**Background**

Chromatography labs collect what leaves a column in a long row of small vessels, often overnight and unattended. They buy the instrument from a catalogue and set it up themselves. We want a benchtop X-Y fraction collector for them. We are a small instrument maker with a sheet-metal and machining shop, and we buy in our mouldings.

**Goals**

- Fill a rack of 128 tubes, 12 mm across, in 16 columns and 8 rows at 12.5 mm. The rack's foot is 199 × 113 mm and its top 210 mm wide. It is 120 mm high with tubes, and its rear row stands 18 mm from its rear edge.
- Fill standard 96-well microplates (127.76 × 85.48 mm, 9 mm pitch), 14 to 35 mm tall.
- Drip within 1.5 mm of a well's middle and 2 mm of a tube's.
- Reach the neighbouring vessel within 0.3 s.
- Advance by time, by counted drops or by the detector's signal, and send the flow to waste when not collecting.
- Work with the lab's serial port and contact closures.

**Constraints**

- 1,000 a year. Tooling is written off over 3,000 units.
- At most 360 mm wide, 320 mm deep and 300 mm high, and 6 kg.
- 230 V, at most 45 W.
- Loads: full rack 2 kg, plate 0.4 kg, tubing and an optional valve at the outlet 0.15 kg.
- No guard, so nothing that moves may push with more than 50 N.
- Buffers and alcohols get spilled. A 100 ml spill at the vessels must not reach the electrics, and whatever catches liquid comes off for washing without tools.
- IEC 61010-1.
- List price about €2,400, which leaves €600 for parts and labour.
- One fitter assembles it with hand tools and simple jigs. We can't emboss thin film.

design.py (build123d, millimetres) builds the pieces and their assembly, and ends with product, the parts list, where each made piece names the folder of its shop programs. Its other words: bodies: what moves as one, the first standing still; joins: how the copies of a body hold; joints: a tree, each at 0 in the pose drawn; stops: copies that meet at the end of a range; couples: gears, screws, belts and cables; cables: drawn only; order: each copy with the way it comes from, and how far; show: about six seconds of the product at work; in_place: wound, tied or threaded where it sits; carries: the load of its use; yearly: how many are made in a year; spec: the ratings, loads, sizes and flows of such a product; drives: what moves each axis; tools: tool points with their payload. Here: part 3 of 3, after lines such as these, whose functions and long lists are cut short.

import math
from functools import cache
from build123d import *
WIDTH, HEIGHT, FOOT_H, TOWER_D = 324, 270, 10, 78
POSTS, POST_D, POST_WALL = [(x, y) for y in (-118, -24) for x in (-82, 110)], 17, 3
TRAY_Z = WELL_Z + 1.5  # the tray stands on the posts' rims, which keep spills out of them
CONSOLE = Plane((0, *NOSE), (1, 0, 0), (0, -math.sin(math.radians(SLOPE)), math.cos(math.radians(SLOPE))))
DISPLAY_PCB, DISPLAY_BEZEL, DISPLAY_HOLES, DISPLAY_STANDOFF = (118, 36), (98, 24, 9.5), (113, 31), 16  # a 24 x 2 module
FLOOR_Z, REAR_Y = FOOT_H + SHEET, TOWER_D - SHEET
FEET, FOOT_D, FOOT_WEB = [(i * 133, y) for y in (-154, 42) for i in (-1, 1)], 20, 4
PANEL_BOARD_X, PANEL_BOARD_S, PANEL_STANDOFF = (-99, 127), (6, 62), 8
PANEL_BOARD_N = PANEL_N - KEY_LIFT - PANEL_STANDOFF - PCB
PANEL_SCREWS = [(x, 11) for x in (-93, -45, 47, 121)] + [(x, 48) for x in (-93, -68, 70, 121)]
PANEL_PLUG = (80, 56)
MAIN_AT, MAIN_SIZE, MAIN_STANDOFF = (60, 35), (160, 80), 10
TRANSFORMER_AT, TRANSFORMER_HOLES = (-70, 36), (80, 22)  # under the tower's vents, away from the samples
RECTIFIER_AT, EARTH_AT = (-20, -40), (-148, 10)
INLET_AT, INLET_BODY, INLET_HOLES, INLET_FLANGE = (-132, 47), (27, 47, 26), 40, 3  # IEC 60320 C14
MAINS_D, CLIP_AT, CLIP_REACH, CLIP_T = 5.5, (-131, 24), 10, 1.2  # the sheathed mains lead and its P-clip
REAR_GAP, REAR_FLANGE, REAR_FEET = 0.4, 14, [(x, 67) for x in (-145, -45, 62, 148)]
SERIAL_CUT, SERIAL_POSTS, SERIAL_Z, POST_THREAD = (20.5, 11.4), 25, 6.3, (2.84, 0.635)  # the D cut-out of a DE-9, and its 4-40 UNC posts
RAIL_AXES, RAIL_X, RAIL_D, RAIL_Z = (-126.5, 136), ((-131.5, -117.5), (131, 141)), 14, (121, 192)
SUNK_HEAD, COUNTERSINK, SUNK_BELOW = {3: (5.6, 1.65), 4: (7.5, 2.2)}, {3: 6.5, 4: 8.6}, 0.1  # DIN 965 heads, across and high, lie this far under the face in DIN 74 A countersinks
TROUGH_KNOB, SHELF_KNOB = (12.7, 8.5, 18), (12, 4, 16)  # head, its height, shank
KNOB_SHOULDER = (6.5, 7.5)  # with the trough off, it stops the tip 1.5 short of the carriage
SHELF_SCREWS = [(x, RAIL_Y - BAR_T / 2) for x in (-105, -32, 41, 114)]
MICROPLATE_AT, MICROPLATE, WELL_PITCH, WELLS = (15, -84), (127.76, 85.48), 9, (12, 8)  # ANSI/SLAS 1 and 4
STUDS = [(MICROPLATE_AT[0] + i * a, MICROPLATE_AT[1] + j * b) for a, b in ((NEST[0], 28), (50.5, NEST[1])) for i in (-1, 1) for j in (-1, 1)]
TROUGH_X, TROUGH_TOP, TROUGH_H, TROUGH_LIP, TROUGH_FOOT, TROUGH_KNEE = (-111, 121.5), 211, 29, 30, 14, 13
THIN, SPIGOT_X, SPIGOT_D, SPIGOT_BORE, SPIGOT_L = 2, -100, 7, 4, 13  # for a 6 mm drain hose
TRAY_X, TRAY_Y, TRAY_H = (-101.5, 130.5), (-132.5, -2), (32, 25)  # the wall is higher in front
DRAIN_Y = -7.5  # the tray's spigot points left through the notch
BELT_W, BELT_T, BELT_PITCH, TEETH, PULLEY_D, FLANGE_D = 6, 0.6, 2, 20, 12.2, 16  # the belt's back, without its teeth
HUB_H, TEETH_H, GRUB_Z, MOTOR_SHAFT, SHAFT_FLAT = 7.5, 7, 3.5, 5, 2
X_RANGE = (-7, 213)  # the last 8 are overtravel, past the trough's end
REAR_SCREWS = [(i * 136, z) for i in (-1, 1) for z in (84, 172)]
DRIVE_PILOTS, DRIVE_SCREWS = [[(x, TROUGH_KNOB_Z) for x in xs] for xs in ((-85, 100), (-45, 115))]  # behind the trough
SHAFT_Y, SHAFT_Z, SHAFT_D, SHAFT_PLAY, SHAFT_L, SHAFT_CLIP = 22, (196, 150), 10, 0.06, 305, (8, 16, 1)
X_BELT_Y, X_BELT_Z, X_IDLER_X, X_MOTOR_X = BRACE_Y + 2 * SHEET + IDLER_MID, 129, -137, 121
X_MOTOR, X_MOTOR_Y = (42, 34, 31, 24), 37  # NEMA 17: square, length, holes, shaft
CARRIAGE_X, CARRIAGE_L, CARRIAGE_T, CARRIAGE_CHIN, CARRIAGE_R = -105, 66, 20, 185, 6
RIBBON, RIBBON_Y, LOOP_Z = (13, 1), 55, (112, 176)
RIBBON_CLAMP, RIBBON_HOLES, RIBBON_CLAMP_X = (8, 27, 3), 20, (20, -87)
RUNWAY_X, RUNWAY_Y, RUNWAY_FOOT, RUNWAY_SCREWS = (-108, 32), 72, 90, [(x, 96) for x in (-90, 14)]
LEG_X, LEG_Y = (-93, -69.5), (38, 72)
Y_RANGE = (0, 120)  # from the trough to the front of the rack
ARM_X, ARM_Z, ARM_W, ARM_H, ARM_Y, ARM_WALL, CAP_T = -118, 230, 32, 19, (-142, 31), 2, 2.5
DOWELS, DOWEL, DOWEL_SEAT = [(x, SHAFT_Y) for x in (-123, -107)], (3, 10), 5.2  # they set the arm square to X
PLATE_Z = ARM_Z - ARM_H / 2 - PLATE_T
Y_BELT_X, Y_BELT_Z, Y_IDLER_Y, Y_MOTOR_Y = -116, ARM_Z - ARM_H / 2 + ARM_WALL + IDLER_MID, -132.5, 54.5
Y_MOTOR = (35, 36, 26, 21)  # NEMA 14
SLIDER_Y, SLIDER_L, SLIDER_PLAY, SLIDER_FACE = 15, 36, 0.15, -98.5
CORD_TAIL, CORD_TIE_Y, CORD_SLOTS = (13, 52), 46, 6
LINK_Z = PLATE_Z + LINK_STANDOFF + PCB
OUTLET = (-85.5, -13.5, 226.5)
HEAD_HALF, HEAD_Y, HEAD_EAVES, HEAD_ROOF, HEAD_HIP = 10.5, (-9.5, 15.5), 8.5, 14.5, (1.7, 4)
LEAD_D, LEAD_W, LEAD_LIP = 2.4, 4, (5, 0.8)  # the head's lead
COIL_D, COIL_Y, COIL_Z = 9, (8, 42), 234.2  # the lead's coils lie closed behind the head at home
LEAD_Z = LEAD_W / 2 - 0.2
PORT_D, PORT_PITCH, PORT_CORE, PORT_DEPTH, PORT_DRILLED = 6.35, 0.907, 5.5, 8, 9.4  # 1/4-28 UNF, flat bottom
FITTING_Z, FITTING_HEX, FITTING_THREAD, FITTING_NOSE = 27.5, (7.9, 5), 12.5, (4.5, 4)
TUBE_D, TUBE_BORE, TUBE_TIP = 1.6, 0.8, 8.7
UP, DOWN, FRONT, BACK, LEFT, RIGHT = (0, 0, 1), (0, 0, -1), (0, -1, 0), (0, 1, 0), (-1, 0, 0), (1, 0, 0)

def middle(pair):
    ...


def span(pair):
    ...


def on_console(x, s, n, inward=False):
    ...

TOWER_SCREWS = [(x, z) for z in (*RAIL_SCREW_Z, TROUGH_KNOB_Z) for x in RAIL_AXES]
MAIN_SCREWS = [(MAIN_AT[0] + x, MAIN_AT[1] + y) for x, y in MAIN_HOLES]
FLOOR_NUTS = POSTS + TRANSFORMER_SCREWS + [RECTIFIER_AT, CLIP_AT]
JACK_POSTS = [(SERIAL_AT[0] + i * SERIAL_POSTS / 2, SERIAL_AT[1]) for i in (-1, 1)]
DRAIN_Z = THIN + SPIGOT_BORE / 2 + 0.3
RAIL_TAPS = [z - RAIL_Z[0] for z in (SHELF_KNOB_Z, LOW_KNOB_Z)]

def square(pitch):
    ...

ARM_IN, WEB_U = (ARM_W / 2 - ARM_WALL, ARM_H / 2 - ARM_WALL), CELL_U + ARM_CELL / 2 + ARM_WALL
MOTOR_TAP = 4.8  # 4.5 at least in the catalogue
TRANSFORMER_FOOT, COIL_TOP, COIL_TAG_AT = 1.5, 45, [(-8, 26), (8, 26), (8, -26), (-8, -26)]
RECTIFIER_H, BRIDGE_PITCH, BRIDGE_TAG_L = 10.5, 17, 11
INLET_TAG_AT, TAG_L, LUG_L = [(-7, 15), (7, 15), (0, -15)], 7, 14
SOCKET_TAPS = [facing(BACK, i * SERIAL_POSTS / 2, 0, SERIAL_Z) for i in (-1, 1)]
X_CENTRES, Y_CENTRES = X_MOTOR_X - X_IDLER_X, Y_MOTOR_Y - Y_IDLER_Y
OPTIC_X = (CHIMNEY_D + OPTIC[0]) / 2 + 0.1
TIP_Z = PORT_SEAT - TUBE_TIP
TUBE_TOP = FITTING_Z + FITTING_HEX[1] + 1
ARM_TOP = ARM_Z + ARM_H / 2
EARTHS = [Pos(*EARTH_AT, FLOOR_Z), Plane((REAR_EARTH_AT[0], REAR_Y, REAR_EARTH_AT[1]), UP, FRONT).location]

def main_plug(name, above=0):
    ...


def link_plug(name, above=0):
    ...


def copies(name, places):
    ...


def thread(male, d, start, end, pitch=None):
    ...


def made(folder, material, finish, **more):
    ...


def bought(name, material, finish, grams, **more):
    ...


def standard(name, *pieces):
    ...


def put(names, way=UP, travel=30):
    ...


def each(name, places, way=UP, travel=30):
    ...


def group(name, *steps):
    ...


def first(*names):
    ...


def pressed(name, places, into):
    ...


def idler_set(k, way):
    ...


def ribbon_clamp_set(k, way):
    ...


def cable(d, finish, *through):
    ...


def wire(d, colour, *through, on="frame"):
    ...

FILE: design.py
def ribbon(colours, pitch, *through):
    """Cores side by side; each place is a body, a point, the way along, and the way across."""
    offsets = [(k - (len(colours) - 1) / 2) * pitch for k in range(len(colours))]
    return [cable(RIBBON[1], f"{colour} plastic", *[(body, Vector(point) + Vector(across).normalized() * offset, way) for body, point, way, across in through])
            for colour, offset in zip(colours, offsets)]


def beside(point, x=0, y=0, z=0):
    return [a + b for a, b in zip(point, (x, y, z))]


def fraction(column, row, seconds):
    """The outlet goes to a well of the microplate, and drips there."""
    x, y = (MICROPLATE_AT[k] + (n - (WELLS[k] - 1) / 2) * WELL_PITCH * sign for k, n, sign in ((0, column, 1), (1, row, -1)))
    return [{"move": {"X": x - OUTLET[0], "Y": OUTLET[1] - y}, "seconds": t} for t in (seconds, 0.2)]


def thumb_screw(across, high, length, shoulder=(0, 0)):
    name = f"knurled thumb screw M4x{length - shoulder[1]:g}, {across} mm head" + f", {shoulder[0]} x {shoulder[1]} shoulder" * bool(shoulder[1])
    return bought(name, STAINLESS, "black plastic", 4, threads=[thread(True, 4, (0, 0, -shoulder[1]), (0, 0, -length))])


def sunk_screw(d, length, finish, grams):
    return bought(f"countersunk cross-recess screw DIN 965 M{d}x{length}, A2", STAINLESS, finish, grams, threads=[thread(True, d, (0, 0, -SUNK_HEAD[d][1]), (0, 0, -length))])


def motor_taps(motor):
    return [thread(False, 3, (x, y, 0), (x, y, -MOTOR_TAP)) for x, y in square(motor[2])]


SHEET_ALLOY, BAR_ALLOY, STAINLESS, FREE_CUTTING, ACETAL = "aluminium 5052-H32", "aluminium 6061-T6", "stainless steel 304", "stainless steel 303", "acetal (POM)"
SHAFT_STEEL, BLACK = "hardened shaft steel", "black anodised"
OUTWARD, INWARD = tuple(CONSOLE.z_dir), tuple(-CONSOLE.z_dir)
X_STEPPER, Y_STEPPER = "stepper motor NEMA 17, 42 x 34, 1.8 deg, 0.25 N m, 0.8 A", "stepper motor NEMA 14, 35 x 36, 1.8 deg, 0.16 N m, 0.6 A"
IDLER_WHEEL = "toothed idler pulley GT2, 20 teeth, on a ball bearing, 4 mm bore"
TURN_PER_MM = 360 / (TEETH * BELT_PITCH)
INLET_TAGS = [(INLET_AT[0] + x, TOWER_D - INLET_BODY[2] - TAG_L, INLET_AT[1] + z) for x, z in INLET_TAG_AT]  # live, neutral, earth
COIL_TAGS = [(TRANSFORMER_AT[0] + x, TRANSFORMER_AT[1] + y, FLOOR_Z + COIL_TOP + 6) for x, y in COIL_TAG_AT]  # primary, secondary
BRIDGE_TAGS = [(RECTIFIER_AT[0] + x, RECTIFIER_AT[1] + y, FLOOR_Z + RECTIFIER_H + BRIDGE_TAG_L) for x, y in square(BRIDGE_PITCH)]  # AC, plus, minus, AC
MAINS_ENDS = [(INLET_AT[0], 30, INLET_TAGS[0][2]), beside(COIL_TAGS[0], -10, 0, 8)]  # of the sheath
MAINS_CLIP = (CLIP_AT[0] + CLIP_REACH, CLIP_AT[1], FLOOR_Z + MAINS_D / 2 + CLIP_T)
RUN_Z = (LOOP_Z[0] + RIBBON[1] / 2, LOOP_Z[1] - RIBBON[1] / 2)
LOOP_X, LEG_RUN = LEG_X[0] - 4, LEG_X[1] + RIBBON[1]
CORD_TIE = (OUTLET[0], CORD_TIE_Y, ARM_TOP - LEAD_D / 2)
LEAD_START, LEAD_END = beside(CORD_TIE, 0, 12), beside(OUTLET, 0, HEAD_Y[1] - THIN - 2, LEAD_Z)

product = {
    "name": "Benchtop X-Y fraction collector",
    "yearly": 1000,
    "pieces": {
        "Housing": made("housing", "ABS V0", "#dcd8d0 plastic"),
        "Base chassis": made("base_chassis", SHEET_ALLOY, "#cfd0d4 paint"),
        "Rear panel": made("rear_panel", SHEET_ALLOY, "aluminium"),
        "Keypad film": made("keypad_film", "PET", "clear"),
        "Key sheet": made("key_sheet", "PET", "#dad8da plastic"),
        "Display window": made("display_window", "acrylic", "#0d4597 plastic"),
        "Display gasket": made("display_gasket", "foam", "black rubber"),
        "Panel board": made("panel_board", "FR4", "green"),
        "Main board": made("main_board", "FR4", "green"),
        "Carriage board": made("carriage_board", "FR4", "black"),
        "Tray": made("tray", "PP", "#d8d4d6 plastic"),
        "Trough": made("trough", "PP", "#e2dfde plastic"),
        "Left rail": made("left_rail", BAR_ALLOY, BLACK, threads=[thread(False, 4, (0, 0, z), (0, RAIL_D, z)) for z in RAIL_TAPS]),
        "Right rail": made("right_rail", BAR_ALLOY, BLACK, threads=[thread(False, 4, (0, 0, z), (0, RAIL_D, z)) for z in RAIL_TAPS]),
        "Crossbar": made("crossbar", BAR_ALLOY, BLACK),
        "Shelf": made("shelf", SHEET_ALLOY, BLACK),
        "Locating stud": made("locating_stud", BAR_ALLOY, BLACK),
        "Drive chassis": made("drive_chassis", SHEET_ALLOY, "aluminium"),
        "Guide shaft": made("guide_shaft", SHAFT_STEEL, "chrome"),
        "Carriage": made("carriage", BAR_ALLOY, BLACK),
        "Follower": made("follower", ACETAL, "white plastic"),
        "Cable shelf": made("cable_shelf", SHEET_ALLOY, "aluminium"),
        "Motor bracket": made("motor_bracket", SHEET_ALLOY, "aluminium"),
        "Tension arm": made("tension_arm", STAINLESS, "stainless steel"),
        "Tension spring": made("tension_spring", STAINLESS, "stainless steel"),  # of hard-drawn spring wire
        "Idler pin": made("idler_pin", FREE_CUTTING, "stainless steel"),
        "X belt clamp": made("x_belt_clamp", BAR_ALLOY, "aluminium"),
        "Y belt clamp": made("y_belt_clamp", BAR_ALLOY, "aluminium"),
        "Motor plate": made("motor_plate", SHEET_ALLOY, BLACK),
        "Arm": made("arm", "aluminium 6063-T6", BLACK),
        "Arm cap": made("arm_cap", "ABS", "#26222a plastic"),
        "Slider": made("slider", ACETAL, "black plastic"),
        "Cord bracket": made("cord_bracket", STAINLESS, "stainless steel"),
        "Head body": made("head_body", "PBT-GF30", "black plastic"),
        "Head cover": made("head_cover", "PBT-GF30", "black plastic"),
        "X motor stator": bought(X_STEPPER, "steel", "blackened steel", 215, threads=motor_taps(X_MOTOR)),
        "X motor rotor": bought(X_STEPPER, "steel", "steel", 9),
        "Y motor stator": bought(Y_STEPPER, "steel", "blackened steel", 172, threads=motor_taps(Y_MOTOR)),
        "Y motor rotor": bought(Y_STEPPER, "steel", "steel", 8),
        "Pulley": bought("timing pulley GT2, 20 teeth, 5 mm bore", "aluminium", "aluminium", 6,
                         threads=[thread(False, 3, *[(i * d / 2, j * d / 2, GRUB_Z) for d in (MOTOR_SHAFT, FLANGE_D)]) for i, j in ((1, 0), (0, 1))]),
        "Idler": bought(IDLER_WHEEL, "aluminium", "aluminium", 2.5),
        "Idler bearing inner ring": bought(IDLER_WHEEL, "steel", "steel", 0.4),
        "Idler clip": bought("circlip DIN 471 4 x 0.4", "spring steel", "blackened steel", 0.04, flexible=True),
        "X belt": bought(f"endless timing belt GT2, 6 wide, {2 * X_CENTRES + TEETH * BELT_PITCH} long", "TPU", "black rubber", 5),
        "Y belt": bought(f"endless timing belt GT2, 6 wide, {2 * Y_CENTRES + TEETH * BELT_PITCH} long", "TPU", "black rubber", 4),
        "Bush": bought("sintered bronze flanged bush 10 x 14 x 12", "sintered bronze", "bronze", 7),  # oil-filled, friction 0.1: pushed at its tip, the arm would lock only from 0.22
        "Buffer": bought("rubber buffer ring 9.5 x 16 x 4", "rubber", "black rubber", 0.5),
        "Foot": bought("rubber instrument foot 20 x 10 with steel washer", "rubber", "black rubber", 4),
        "Transformer": bought("mains transformer EI 66, 230 V to 15 V, 50 VA, with thermal fuse", "steel", "dark grey paint", 1050),
        "Rectifier": bought("bridge rectifier KBPC1502, 200 V 15 A", "aluminium", "aluminium", 22),
        "Mains inlet": bought("IEC C14 mains inlet 250 V with two-pole switch and fuse drawer, 2 x T 0.25 A", "PA6-GF30 V0", "black plastic", 40),
        "Earth lug": bought("ring terminal M4 for the earth wire", "copper", "tin", 0.6),
        "Earth washer": bought("serrated lock washer DIN 6798 A M4", "stainless spring steel 301", "stainless steel", 0.2),
        "Display": bought("LCD module 24 x 2 with backlight and a low 2 x 8 socket, 5 V 0.3 W", "glass", "#0d4597 plastic", 50),
        "Display header": bought("pin header 2 x 8 at 2.54, short pins", "PBT-GF30 V0", "black plastic", 0.8),
        "Serial socket": bought("D-sub DE-9 socket, right angle, with board locks and 4-40 inserts", "steel", "zinc steel", 9,
                                threads=[thread(False, POST_THREAD[0], at.position, at.position + (0, -6, 0), POST_THREAD[1]) for at in SOCKET_TAPS]),
        "Jack post": bought("D-sub jack post 4-40 UNC x 6", "brass", "zinc steel", 0.8, threads=[thread(True, POST_THREAD[0], (0, 0, 0), (0, 0, -6), POST_THREAD[1])]),
        "Mains clip": bought("P-clip for a 5.5 mm cable, M4", "PA6", "black plastic", 0.7),
        "Contact header": bought("terminal block header, 10 ways at 3.81", "PBT-GF30 V0", "green plastic", 3),
        "Contact plug": bought("terminal block plug, 10 ways at 3.81", "PA6 V0", "green plastic", 8),
        "Glass collar": bought("glass tube 8 x 6 x 14, fire-polished", "glass", "clear", 0.7),
        "Drop emitter": bought("infrared LED 940 nm, side-looking, 1.2 V 20 mA", "epoxy", "clear", 0.1),
        "Drop receiver": bought("phototransistor sensor, side-looking, 5 V", "epoxy", "black plastic", 0.1),
        "Inlet fitting": bought("tube fitting 1/4-28 with ferrule, for 1.6 mm tube", ACETAL, "black plastic", 0.8, threads=[thread(True, PORT_D, (0, 0, 0), (0, 0, -FITTING_THREAD), PORT_PITCH)]),
        "Inlet tube": bought("PTFE tube 1.6 x 0.8", "PTFE", "white plastic", 0.1),
        "Ribbon clamp": bought("screw-on flat cable clamp, 13 wide", "PA6", "white plastic", 0.6),
        "Cord tie": bought("cable tie 2.5 wide", "PA6", "black plastic", 0.1),
        "Lead grommet": bought("grommet for a 2.4 mm cable and a 2 mm wall", "rubber", "black rubber", 0.1),
        "Trough knob": thumb_screw(*TROUGH_KNOB, KNOB_SHOULDER),
        "Shelf knob": thumb_screw(*SHELF_KNOB),
        "Rail screw": sunk_screw(4, 25, "stainless steel", 2.3),
        "Y idler washer": bought("washer ISO 7093 M4, A2", STAINLESS, "stainless steel", 0.8),
        "Shelf screw": sunk_screw(3, 10, "blackened steel", 0.6),
        # "thread lock" is a polyamide patch to DIN 267-28, which the standard's name leaves out
        **standard("ISO7045 M3x6", "Panel board screw", "Display screw", "Main board screw", "Rear flange screw", "Rear panel screw", "Tension screw",
                   "Cable shelf screw", "X motor screw, thread lock"),
        **standard("ISO7045 M3x8", "Inlet screw", "Ribbon clamp screw, thread lock"),
        **standard("ISO7045 M3x10", "X clamp screw, thread lock", "Plate screw, thread lock"),
        **standard("ISO7045 M3x12", "Follower screw, thread lock", "Bracket screw, thread lock", "Head screw"),
        **standard("ISO7045 M4x6", "Transformer screw, thread lock"),
        **standard("ISO7045 M4x8", "Foot screw", "Housing screw", "Mains clip screw", "Y idler screw, thread lock"),
        **standard("ISO7045 M4x16", "Rectifier screw"),
        **standard("ISO7380 M3x6", "Carriage board screw"),
        **standard("ISO7380 M4x8", "Drive screw"),
        **standard("ISO7380 M3x14", "Y clamp screw, thread lock"),
        **standard("ISO4762 M3x6", "Y motor screw, thread lock"),

        **standard("ISO4762 M4x6", "X idler screw, thread lock"),
        **standard("ISO4762 M3x12", "Arm floor screw, thread lock"),
        **standard("ISO4762 M3x30", "Arm screw, thread lock"),
        **standard("ISO4026 M3x5", "Pulley screw, thread lock"),
        **standard("TAPPING 2.2x9.5", "Cover screw"),
        **standard("CLINCH M3", "Rear flange nut", "Inlet nut", "Return nut", "Tension nut", "Bracket nut", "Cable shelf nut", "Ribbon clamp nut"),
        **standard("CLINCH M4", "Foot nut", "Floor nut", "Brace nut"),
        **standard(f"STANDOFF M3x{PANEL_STANDOFF}", "Panel standoff", "Carriage standoff"),
        **standard(f"STANDOFF M3x{MAIN_STANDOFF}", "Main standoff"),
        **standard(f"STANDOFF M3x{DISPLAY_STANDOFF}", "Display standoff"),
        **standard("STUD M3x20", "Spring stud"),
        **standard("STUD M4x10", "Earth stud"),
        **standard("ISO4032 M4", "Earth nut"),
        **standard(f"ISO2338 {DOWEL[0]}x{DOWEL[1]}", "Arm dowel"),
        **standard("DIN6799 8", "Shaft clip"),
    },
    # Each belt runs with its axis, and is listed on the body that carries its wheels
    "bodies": {
        "frame": [],
        "carriage": ["Carriage-1", *copies("Bush", 2), "Follower-1", *copies("Follower screw, thread lock", 2), "X belt clamp-1", *copies("X clamp screw, thread lock", 2), "Motor plate-1", "Plate screw, thread lock-1",
                     "Y motor stator-1", *copies("Y motor screw, thread lock", 4), *copies("Carriage standoff", 2), "Carriage board-1", *copies("Carriage board screw", 2), "Arm-1", "Arm cap-1",
                     *copies("Arm floor screw, thread lock", 2), "Y idler washer-1", "Y idler screw, thread lock-1", "Idler pin-2", "Idler bearing inner ring-2", "Idler clip-2", "Cord bracket-1", *copies("Arm screw, thread lock", 2), "Y belt-1",
                     "Cord tie-1", *copies("Arm dowel", 2), "Ribbon clamp-2", *copies("Ribbon clamp nut", 4)[2:], *copies("Ribbon clamp screw, thread lock", 4)[2:]],
        "head": ["Slider-1", "Y belt clamp-1", *copies("Y clamp screw, thread lock", 2), "Head body-1", *copies("Head screw", 2), "Head cover-1", *copies("Cover screw", 2), "Glass collar-1",
                 "Drop emitter-1", "Drop receiver-1", "Lead grommet-1", "Inlet fitting-1", "Inlet tube-1"],
        "x rotor": ["X motor rotor-1", "Pulley-1", *copies("Pulley screw, thread lock", 2)],
        "y rotor": ["Y motor rotor-1", "Pulley-2", *copies("Pulley screw, thread lock", 4)[2:]],
        "x idler": ["Idler-1"],
        "y idler": ["Idler-2"],
    },
    "joins": [
        # nuts, standoffs and studs are self-clinching: the sheet flows into an undercut as they are pressed
        *pressed("Foot nut", FEET, "Base chassis-1"), *pressed("Floor nut", FLOOR_NUTS, "Base chassis-1"), *pressed("Main standoff", MAIN_SCREWS, "Base chassis-1"),
        *pressed("Panel standoff", PANEL_SCREWS, "Base chassis-1"), *pressed("Display standoff", 4, "Base chassis-1"),
        ["Earth stud-1", "Base chassis-1", "press"], ["Earth stud-2", "Rear panel-1", "press"],
        *pressed("Rear flange nut", REAR_FEET, "Rear panel-1"), *pressed("Inlet nut", 2, "Rear panel-1"),
        *pressed("Brace nut", TOWER_SCREWS + DRIVE_SCREWS, "Drive chassis-1"), *pressed("Return nut", REAR_SCREWS, "Drive chassis-1"), *pressed("Tension nut", 2, "Drive chassis-1"),
        *pressed("Spring stud", 1, "Drive chassis-1"), *pressed("Bracket nut", 2, "Motor bracket-1"), *pressed("Carriage standoff", 2, "Motor plate-1"),
        *pressed("Bush", 2, "Carriage-1"), *pressed("Locating stud", STUDS, "Shelf-1"),
        *pressed("Cable shelf nut", 2, "Drive chassis-1"), *pressed("Ribbon clamp nut", 2, "Cable shelf-1"), *pressed("Ribbon clamp nut", 4, "Motor plate-1")[2:],
        *pressed("Arm dowel", DOWELS, "Carriage-1"),
        ["Buffer-1", "Guide shaft-1", "press"],  # stretched over it
        ["Contact plug-1", "Contact header-1", "press"], ["Display-1", "Display header-1", "press"],  # plugged in, and pulled out by hand
        ["Inlet tube-1", "Inlet fitting-1", "crimp"],  # gripped by the ferrule as the fitting is screwed home
        ["Drop emitter-1", "Head cover-1", "glue"], ["Drop receiver-1", "Head cover-1", "glue"],
        ["Keypad film-1", "Key sheet-1", "glue"], ["Key sheet-1", "Base chassis-1", "glue"], ["Display gasket-1", "Display window-1", "glue"],  # by their adhesive backs
        ["Display window-1", "Base chassis-1", "glue"],  # by transfer tape round its flange
        ["Serial socket-1", "Main board-1", "solder"], ["Contact header-1", "Main board-1", "solder"], ["Display header-1", "Panel board-1", "solder"],
        ["Cord tie-1", "Cord bracket-1", "tie"],
        ["Tray-1", "Housing-1", "rests"],
    ],
    "joints": [
        {"name": "X", "type": "slide", "on": "frame", "moves": "carriage", "at": [CARRIAGE_X, SHAFT_Y, SHAFT_Z[0]], "axis": RIGHT, "range": X_RANGE},
        {"name": "Y", "type": "slide", "on": "carriage", "moves": "head", "at": [ARM_X + ARM_IN[0], SLIDER_Y, ARM_Z], "axis": FRONT, "range": Y_RANGE},
        {"name": "x rotor", "type": "hinge", "on": "frame", "moves": "x rotor", "at": [X_MOTOR_X, X_BELT_Y, X_BELT_Z], "axis": BACK},
        {"name": "x idler", "type": "hinge", "on": "frame", "moves": "x idler", "at": [X_IDLER_X, X_BELT_Y, X_BELT_Z], "axis": BACK},
        {"name": "y rotor", "type": "hinge", "on": "carriage", "moves": "y rotor", "at": [Y_BELT_X, Y_MOTOR_Y, Y_BELT_Z], "axis": DOWN},
        {"name": "y idler", "type": "hinge", "on": "carriage", "moves": "y idler", "at": [Y_BELT_X, Y_IDLER_Y, Y_BELT_Z], "axis": DOWN},
    ],
    "couples": [
        {"follows": "x rotor", "drive": "X", "ratio": TURN_PER_MM, "between": ["Pulley-1", "X belt clamp-1"], "belt": "X belt-1"},
        {"follows": "x idler", "drive": "x rotor", "between": ["Idler-1", "Pulley-1"], "belt": "X belt-1"},
        {"follows": "y rotor", "drive": "Y", "ratio": TURN_PER_MM, "between": ["Pulley-2", "Y belt clamp-1"], "belt": "Y belt-1"},
        {"follows": "y idler", "drive": "y rotor", "between": ["Idler-2", "Pulley-2"], "belt": "Y belt-1"},
    ],
    "stops": [
        {"joint": "X", "at": X_RANGE[0], "between": ["Bush-1", "Drive chassis-1"]}, {"joint": "X", "at": X_RANGE[1], "between": ["Bush-2", "Buffer-1"]},
        {"joint": "Y", "at": Y_RANGE[0], "between": ["Slider-1", "Cord bracket-1"]}, {"joint": "Y", "at": Y_RANGE[1], "between": ["Slider-1", "Arm cap-1"]},
    ],
    # Open-loop steppers, 0.2 mm a full step. X homes against its left stop and Y against its rear one, at half current, and the drivers report the stall.
    # The stops' places are stored as offsets when the outlet is first set over a well.
    # Peak is the holding torque at the pulley's pitch radius, and rated an estimate of what is left at full speed
    "drives": [
        {"joint": "X", "by": ["X motor stator-1", "X motor rotor-1"], "rated": 22, "peak": 39, "speed": 280},
        {"joint": "Y", "by": ["Y motor stator-1", "Y motor rotor-1"], "rated": 14, "peak": 25, "speed": 280},
    ],
    "tools": [{"on": "Head body-1", "at": [OUTLET[0], OUTLET[1], OUTLET[2] + TIP_Z], "payload_kg": 0.15}],  # tubing and an optional valve
    "carries": [{"on": ["Tray-1"], "newtons": 20}, {"on": ["Shelf-1"], "newtons": 4}],  # a full rack, a full microplate
    # 230 V, 0.2 A at most: inlet with two-pole switch and two fuses > sheathed, clipped lead > transformer. There is no stop button: this switch cuts the drives.
    # Earth: inlet > a stud of its own on the base chassis, and another on the rear panel, to which the drive chassis is screwed. 0 V is earthed through a screw of the main board.
    # 15 V AC, 3.3 A at most: transformer > bridge rectifier > 20 V DC, 1.6 A at most (2.9 A rms) > main board J1, with a T 3.15 A fuse in a holder, and the reservoir.
    # 5 V, 0.3 A: regulator on the main board > controller, serial port, drop sensor, panel board with its keys and the header that the display plugs onto.
    # -5 V, 1 mA: charge pump on the main board > detector amplifier, whose floating, differential input comes from the contact plug.
    # X motor, 0.8 A: first TMC2226 > four-core lead. Y motor, 0.6 A: second TMC2226 > flat cable > carriage board > four-core lead. Both hold at half current, 4 W together.
    # Drop emitter (20 mA) and receiver (comparator input): flat cable > carriage board > head lead.
    # Optional valve, 20 V, 0.1 A: MOSFET > flat cable > three-pin socket on the carriage board. No brakes, encoders or fans.
    "cables": [
        # The leads end in plugs or insulated blade terminals, which are not drawn, and a flat cable is drawn core by core
        # the mains lead and the base's earth wire hang slack enough to draw the rear panel back; the sheath keeps a blade that slips off beside its tag
        wire(MAINS_D, "black", (MAINS_ENDS[0], FRONT), (beside(MAINS_ENDS[0], 0, -11), FRONT), ((-127, -4, 39), DOWN), (beside(MAINS_CLIP, 0, -5), BACK), (beside(MAINS_CLIP, 0, 5), BACK),
             ((-111, 55, 34), (0.3, 0.6, 1)), ((-104, 62, 58), (0.5, 0.1, 1)), (MAINS_ENDS[1], RIGHT)),
        *[wire(2.2, colour, (INLET_TAGS[k], FRONT), (beside(MAINS_ENDS[0], 2.2 * k - 1.1), FRONT)) for k, colour in enumerate(("brown", "blue"))],
        wire(2.2, "brown", (beside(MAINS_ENDS[1], z=-1.1), RIGHT), (COIL_TAGS[0], DOWN)),
        wire(2.2, "blue", (beside(MAINS_ENDS[1], z=1.1), RIGHT), (beside(COIL_TAGS[1], -9, 0, 9), RIGHT), (COIL_TAGS[1], DOWN)),
        wire(2.2, "green", (INLET_TAGS[2], FRONT), ((-140, 20, 42), (-0.5, 0, 1)), ((-150, 34, 52), BACK), ((-151, 46, 34), DOWN), ((EARTHS[0] * Pos(0, LUG_L - 3, 1.9)).position, (0, -1, -0.3))),
        wire(2.2, "green", (INLET_TAGS[2], FRONT), (beside(INLET_TAGS[2], 0, -7, -7), DOWN), (beside(INLET_TAGS[2], 0, 0, -14), BACK), ((-127, 64, 19), (0.7, 1, 0)),
             ((EARTHS[1] * Pos(0, LUG_L - 3, 1.9)).position, (1, 0.3, 0.2))),
        wire(2, "yellow", (COIL_TAGS[2], FRONT), ((-45, -25, 60), (1, -1, -0.3)), (BRIDGE_TAGS[0], DOWN)),
        wire(2, "yellow", (COIL_TAGS[3], FRONT), ((-45, -14, 56), (1, -0.4, 0)), (BRIDGE_TAGS[3], DOWN)),
        wire(2, "red", (BRIDGE_TAGS[1], UP), ((-16, -14, 47), (1, 1.4, 0)), (beside(main_plug("power", 9), -2), DOWN)),
        wire(2, "black", (BRIDGE_TAGS[2], UP), ((-3, -22, 54), BACK), (beside(main_plug("power", 9), 2), DOWN)),
        # both flat cables are wired one to one, their first core on pin 1 of each plug; the panel's plug is on the back of its board, so its cable takes a half twist
        *ribbon(["grey"] * 5, 2, *[("frame", *place) for place in ((main_plug("panel", 6), UP, RIGHT), ((62, -30, 64), FRONT, RIGHT), ((67, -71, 58), FRONT, UP), ((72, -112, 52), FRONT, LEFT),
                                                                   (on_console(*PANEL_PLUG, PANEL_BOARD_N - 6).position, OUTWARD, LEFT))]),
        wire(3.5, "black", (main_plug("x motor", 7), UP), ((X_MOTOR_X, X_MOTOR_Y + X_MOTOR[1] - 6, X_BELT_Z - X_MOTOR[0] / 2), UP)),
        # a high-flex flat cable; its bend, of 31 radius, is drawn where it lies at home, and rolls 110 along the cable shelf as X runs out
        *ribbon(["grey"] * 10, 1.27, ("frame", main_plug("carriage", 9), UP, LEFT), ("frame", (80, 44, 84), (-0.7, 0.3, 1), (-1, 1.5, -1.15)),
                *[("frame", (x, RIBBON_Y, RUN_Z[0]), LEFT, BACK) for x in (RUNWAY_X[1] + 2, RIBBON_CLAMP_X[0], LOOP_X)], ("frame", (LOOP_X - span(RUN_Z) / 2, RIBBON_Y, middle(RUN_Z)), UP, BACK),
                *[("carriage", (x, RIBBON_Y, z), way, BACK) for x, z, way in ((LOOP_X, RUN_Z[1], RIGHT), (LEG_RUN - 6, RUN_Z[1], RIGHT), (LEG_RUN, RUN_Z[1] + 6, UP), (LEG_RUN, PLATE_Z - 5, UP),
                                                                              (LEG_RUN + 2.5, LINK_Z + 10, UP), (LEG_RUN - 2, LINK_Z + 14.5, LEFT))], ("carriage", link_plug("main", 9), DOWN, BACK)),
        *ribbon(("black", "black", "blue", "blue"), 1.2, *[("carriage", point, way, BACK) for point, way in (
            ((Y_BELT_X + Y_MOTOR[0] / 2, Y_MOTOR_Y - 8, PLATE_Z - Y_MOTOR[1] + 6), RIGHT), ((-78, 35, 190), RIGHT), ((-69.5, 35, 199), UP), ((-69, 35, 212), UP),
            *[(beside(link_plug("y motor"), x, 0, z), way) for x, z, way in ((12, 2, UP), (12, 7, UP), (6, 13, LEFT), (0, 7, DOWN), (0, 6, DOWN))])]),
        # the head's lead is a retractile cord: 14 turns, 290 of cable, that open from 34 to 154 beside the arm and draw back by themselves
        cable(LEAD_D, "black plastic", ("carriage", LEAD_START, FRONT), ("carriage", beside(CORD_TIE, 0, 1), FRONT), ("carriage", (OUTLET[0], COIL_Y[1] - 8, COIL_Z), FRONT),
              ("head", (OUTLET[0], COIL_Y[0] + 9, COIL_Z), FRONT), ("head", beside(LEAD_END, 0, 5), FRONT), ("head", LEAD_END, FRONT)),
        *[wire(0.8, colour, (beside(link_plug("head", 7), 2 * k - 3), UP), (beside(LEAD_START, k // 2 - 0.5, 0, k % 2 - 0.5), FRONT), on="carriage")
          for k, colour in enumerate(("red", "black", "white", "blue"))],
        cable(COIL_D, "black plastic", ("carriage", (OUTLET[0], COIL_Y[1], COIL_Z), FRONT), ("head", (OUTLET[0], COIL_Y[0], COIL_Z), FRONT)),  # the room that its coils take up
        *[wire(0.8, colour, (beside(LEAD_END, 0.5 * i, 0, -0.5), FRONT), (beside(OUTLET, 4.5 * i, 6, 1.3), (i, -1, 0)), (beside(OUTLET, i * OPTIC_X, 1.3, 1.3), FRONT), on="head")
          for i, colour in ((1, "red"), (-1, "white"))],
        *[wire(0.8, colour, (beside(LEAD_END, 0.5 * i, 0, 0.5), FRONT), (beside(OUTLET, 4.5 * i, 6, 4), (i, -1, 0.3)), (beside(OUTLET, i * (OPTIC_X + 0.3), 1.5, 4.5), FRONT),
               (beside(OUTLET, i * OPTIC_X, -1.3, 1.3), DOWN), on="head") for i, colour in ((1, "black"), (-1, "blue"))],
        # no cable: the free end of the PTFE inlet tube, which the user couples to the column
        wire(TUBE_D, "white", (beside(OUTLET, z=TUBE_TOP), UP), ((-66, -12, 278), RIGHT), ((-38, -12, 262), (1, 0, -1.2)), ((-24, -12, 216), DOWN), on="head"),
    ],
    "order": [
        # the base chassis gets its nuts, standoffs and stud before its powder coat, with their threads plugged
        first("Base chassis-1"), each("Foot nut", FEET), each("Floor nut", FLOOR_NUTS, DOWN), each("Main standoff", MAIN_SCREWS, DOWN), put("Earth stud-1", DOWN),
        each("Panel standoff", PANEL_SCREWS, OUTWARD), each("Display standoff", 4, OUTWARD),
        group("window", first("Display window-1"), put("Display gasket-1", INWARD)), {"put": ["@window"], "path": [[18 * v for v in INWARD], [0, 150, 0]]},
        group("panel", first("Panel board-1"), put("Display header-1", INWARD)),
        {"put": ["@panel"], "path": [[18 * v for v in INWARD], [0, 150, 0]]}, each("Panel board screw", PANEL_SCREWS, INWARD, 10),
        {"put": ["Display-1"], "path": [[14 * v for v in INWARD], [0, 150, 0]]}, each("Display screw", 4, INWARD, 10),
        group("keypad", first("Key sheet-1"), put("Keypad film-1", OUTWARD)), put("@keypad", OUTWARD),
        each("Foot", FEET, DOWN), each("Foot screw", FEET, DOWN), put("Earth lug-1"), put("Earth washer-1"), put("Earth nut-1"),
        put("Transformer-1", UP, 100), each("Transformer screw, thread lock", 4), put("Rectifier-1"), put("Rectifier screw-1"), put("Mains clip-1"), put("Mains clip screw-1"),
        group("main board", first("Main board-1"), put(["Serial socket-1", "Contact header-1"])), put("@main board"), each("Main board screw", MAIN_SCREWS),
        put("Housing-1", UP, 120), each("Housing screw", POSTS, UP, 90),
        group("drive",
              first("Drive chassis-1"), each("Brace nut", TOWER_SCREWS + DRIVE_SCREWS, BACK, 10), each("Return nut", REAR_SCREWS, FRONT, 10), each("Tension nut", 2, FRONT), put("Spring stud-1", LEFT),
              each("Cable shelf nut", 2, FRONT), put("Tension spring-1", RIGHT),
              group("tensioner", first("Tension arm-1"), idler_set(1, BACK), put("@idler 1", BACK), put("X idler screw, thread lock-1", FRONT)),
              {"put": ["@tensioner"], "path": [[0, 7, 0], [20, 0, 0], [0, 0, 120]]}, put("Tension screw-1", BACK),
              group("x motor", first("Motor bracket-1"), each("Bracket nut", 2, LEFT, 10), put(["X motor stator-1", "X motor rotor-1"], BACK, 60), each("X motor screw, thread lock", 4, FRONT),
                    put("Pulley-1", FRONT), put("Pulley screw, thread lock-1", UP), put("Pulley screw, thread lock-2", LEFT)),
              # the belt goes over both wheels while the motor is still loose and stands 6.5 in (the flanges need 4.2); its two screws then draw it to the cheek,
              # the spring sets the tension, and the idler's arm is locked
              put("@x motor", LEFT, 40), {"put": ["X belt-1"], "in_place": "threaded"}, each("Bracket screw, thread lock", 2, RIGHT), put("Tension screw-2", BACK),
              group("carriage", first("Carriage-1"), put("Bush-1", LEFT), put("Bush-2", RIGHT), put("Follower-1", LEFT), each("Follower screw, thread lock", 2, LEFT), each("Arm dowel", DOWELS)),
              put("@carriage", UP, 100), put("Buffer-1", UP), each("Guide shaft", 2, LEFT, SHAFT_L), each("Shaft clip", 4, FRONT),  # a fixture holds both until the shafts are through
              put("X belt clamp-1", BACK), each("X clamp screw, thread lock", 2, DOWN),
              group("cable shelf", first("Cable shelf-1"), each("Ribbon clamp nut", 2, DOWN), *ribbon_clamp_set(1, UP)), put("@cable shelf", BACK, 80), each("Cable shelf screw", 2, BACK),
              group("y motor", first("Motor plate-1"), each("Carriage standoff", 2, DOWN, 10), put(copies("Ribbon clamp nut", 4)[2:], UP, 10), *ribbon_clamp_set(2, DOWN),
                    put(["Y motor stator-1", "Y motor rotor-1"], DOWN), each("Y motor screw, thread lock", 4),
                    put("Pulley-2"), put("Pulley screw, thread lock-3", BACK), put("Pulley screw, thread lock-4", LEFT)),
              put("@y motor", UP, 60), put("Plate screw, thread lock-1"),
              # the Y belt is hung on its idler and clamped to the slider on the bench, in the open; the three then slide into the arm from its tip
              group("y slide", first("Arm cap-1"), idler_set(2, UP), put("@idler 2"), {"put": ["Y belt-1"], "in_place": "threaded"},
                    put("Slider-1", RIGHT), put("Y belt clamp-1", DOWN), each("Y clamp screw, thread lock", 2, RIGHT)),
              group("arm", first("Arm-1"), put("@y slide", FRONT, 210), put("Y idler washer-1", DOWN), put("Y idler screw, thread lock-1", DOWN)),
              # the motor stands at the front of its slots, 4.5 in, as the belt's free end drops over the pulley; it is then drawn back with 28 N, and its screws are tightened
              put("@arm"), each("Arm floor screw, thread lock", 2, UP, 40),
              group("head", first("Head cover-1"), put(["Glass collar-1", "Drop emitter-1", "Drop receiver-1", "Lead grommet-1"]), put("Head body-1"), each("Cover screw", 2, DOWN)),
              put("@head", RIGHT, 10), each("Head screw", 2, RIGHT), put("Carriage board-1"), each("Carriage board screw", 2),
              put("Cord bracket-1"), each("Arm screw, thread lock", 2, UP, 40), {"put": ["Cord tie-1"], "in_place": "tied"}),
        {"put": ["@drive"], "path": [[0, 5, 0], [0, 0, -1.4], [0, 240, 0]]}, each("Drive screw", DRIVE_SCREWS, FRONT),
        put(["Left rail-1", "Right rail-1"], FRONT), each("Rail screw", 4, FRONT),
        group("rear", first("Rear panel-1"), each("Rear flange nut", REAR_FEET), each("Inlet nut", 2, FRONT), put("Earth stud-2", BACK), put("Mains inlet-1", BACK, 45), each("Inlet screw", 2, BACK),
              put("Earth lug-2", FRONT), put("Earth washer-2", FRONT), put("Earth nut-2", FRONT)),
        # all leads are plugged in before the rear panel closes
        put("@rear", BACK, 50), each("Rear flange screw", REAR_FEET, DOWN), each("Rear panel screw", REAR_SCREWS, BACK), each("Jack post", JACK_POSTS, BACK), put("Contact plug-1", BACK),
        put("Trough-1", FRONT, 150), each("Trough knob", 2, FRONT),
        {"put": ["Tray-1"], "path": [[0, 0, 42], [0, -160, 0]]},
        group("shelf", first("Shelf-1"), each("Locating stud", STUDS), put("Crossbar-1", DOWN), each("Shelf screw", SHELF_SCREWS)), put("@shelf", FRONT, 150), each("Shelf knob", 2, FRONT),
        group("inlet", first("Inlet fitting-1"), put("Inlet tube-1", UP, 40)), put("@inlet", UP, 40),
    ],
    "show": [
        *fraction(0, 0, 0.5), *fraction(0, 1, 0.15), *fraction(0, 2, 0.15), *fraction(0, 7, 0.4), *fraction(1, 7, 0.15), *fraction(2, 7, 0.15),
        *fraction(11, 7, 0.6), *fraction(11, 6, 0.15), {"move": {"X": 200, "Y": 0}, "seconds": 0.8}, {"move": {"X": 0}, "seconds": 1.4},
    ],
    "spec": {"size": [324, 292, 267], "grams": 5200, "volts": 230, "watts": 45, "flows": [
        {"of": "water", "bar": 0, "in": [0, -TROUGH_FOOT / 2, TROUGH_TOP - 5], "out": [SPIGOT_X, -TROUGH_FOOT / 2, TROUGH_TOP - TROUGH_H - SPIGOT_L + 1], "bore": 3},
        {"of": "water", "bar": 0, "in": [0, middle(TRAY_Y), TRAY_Z + 10], "out": [TRAY_X[0] - SPIGOT_L + 1, DRAIN_Y, TRAY_Z + DRAIN_Z], "bore": 3},
    ]},
}
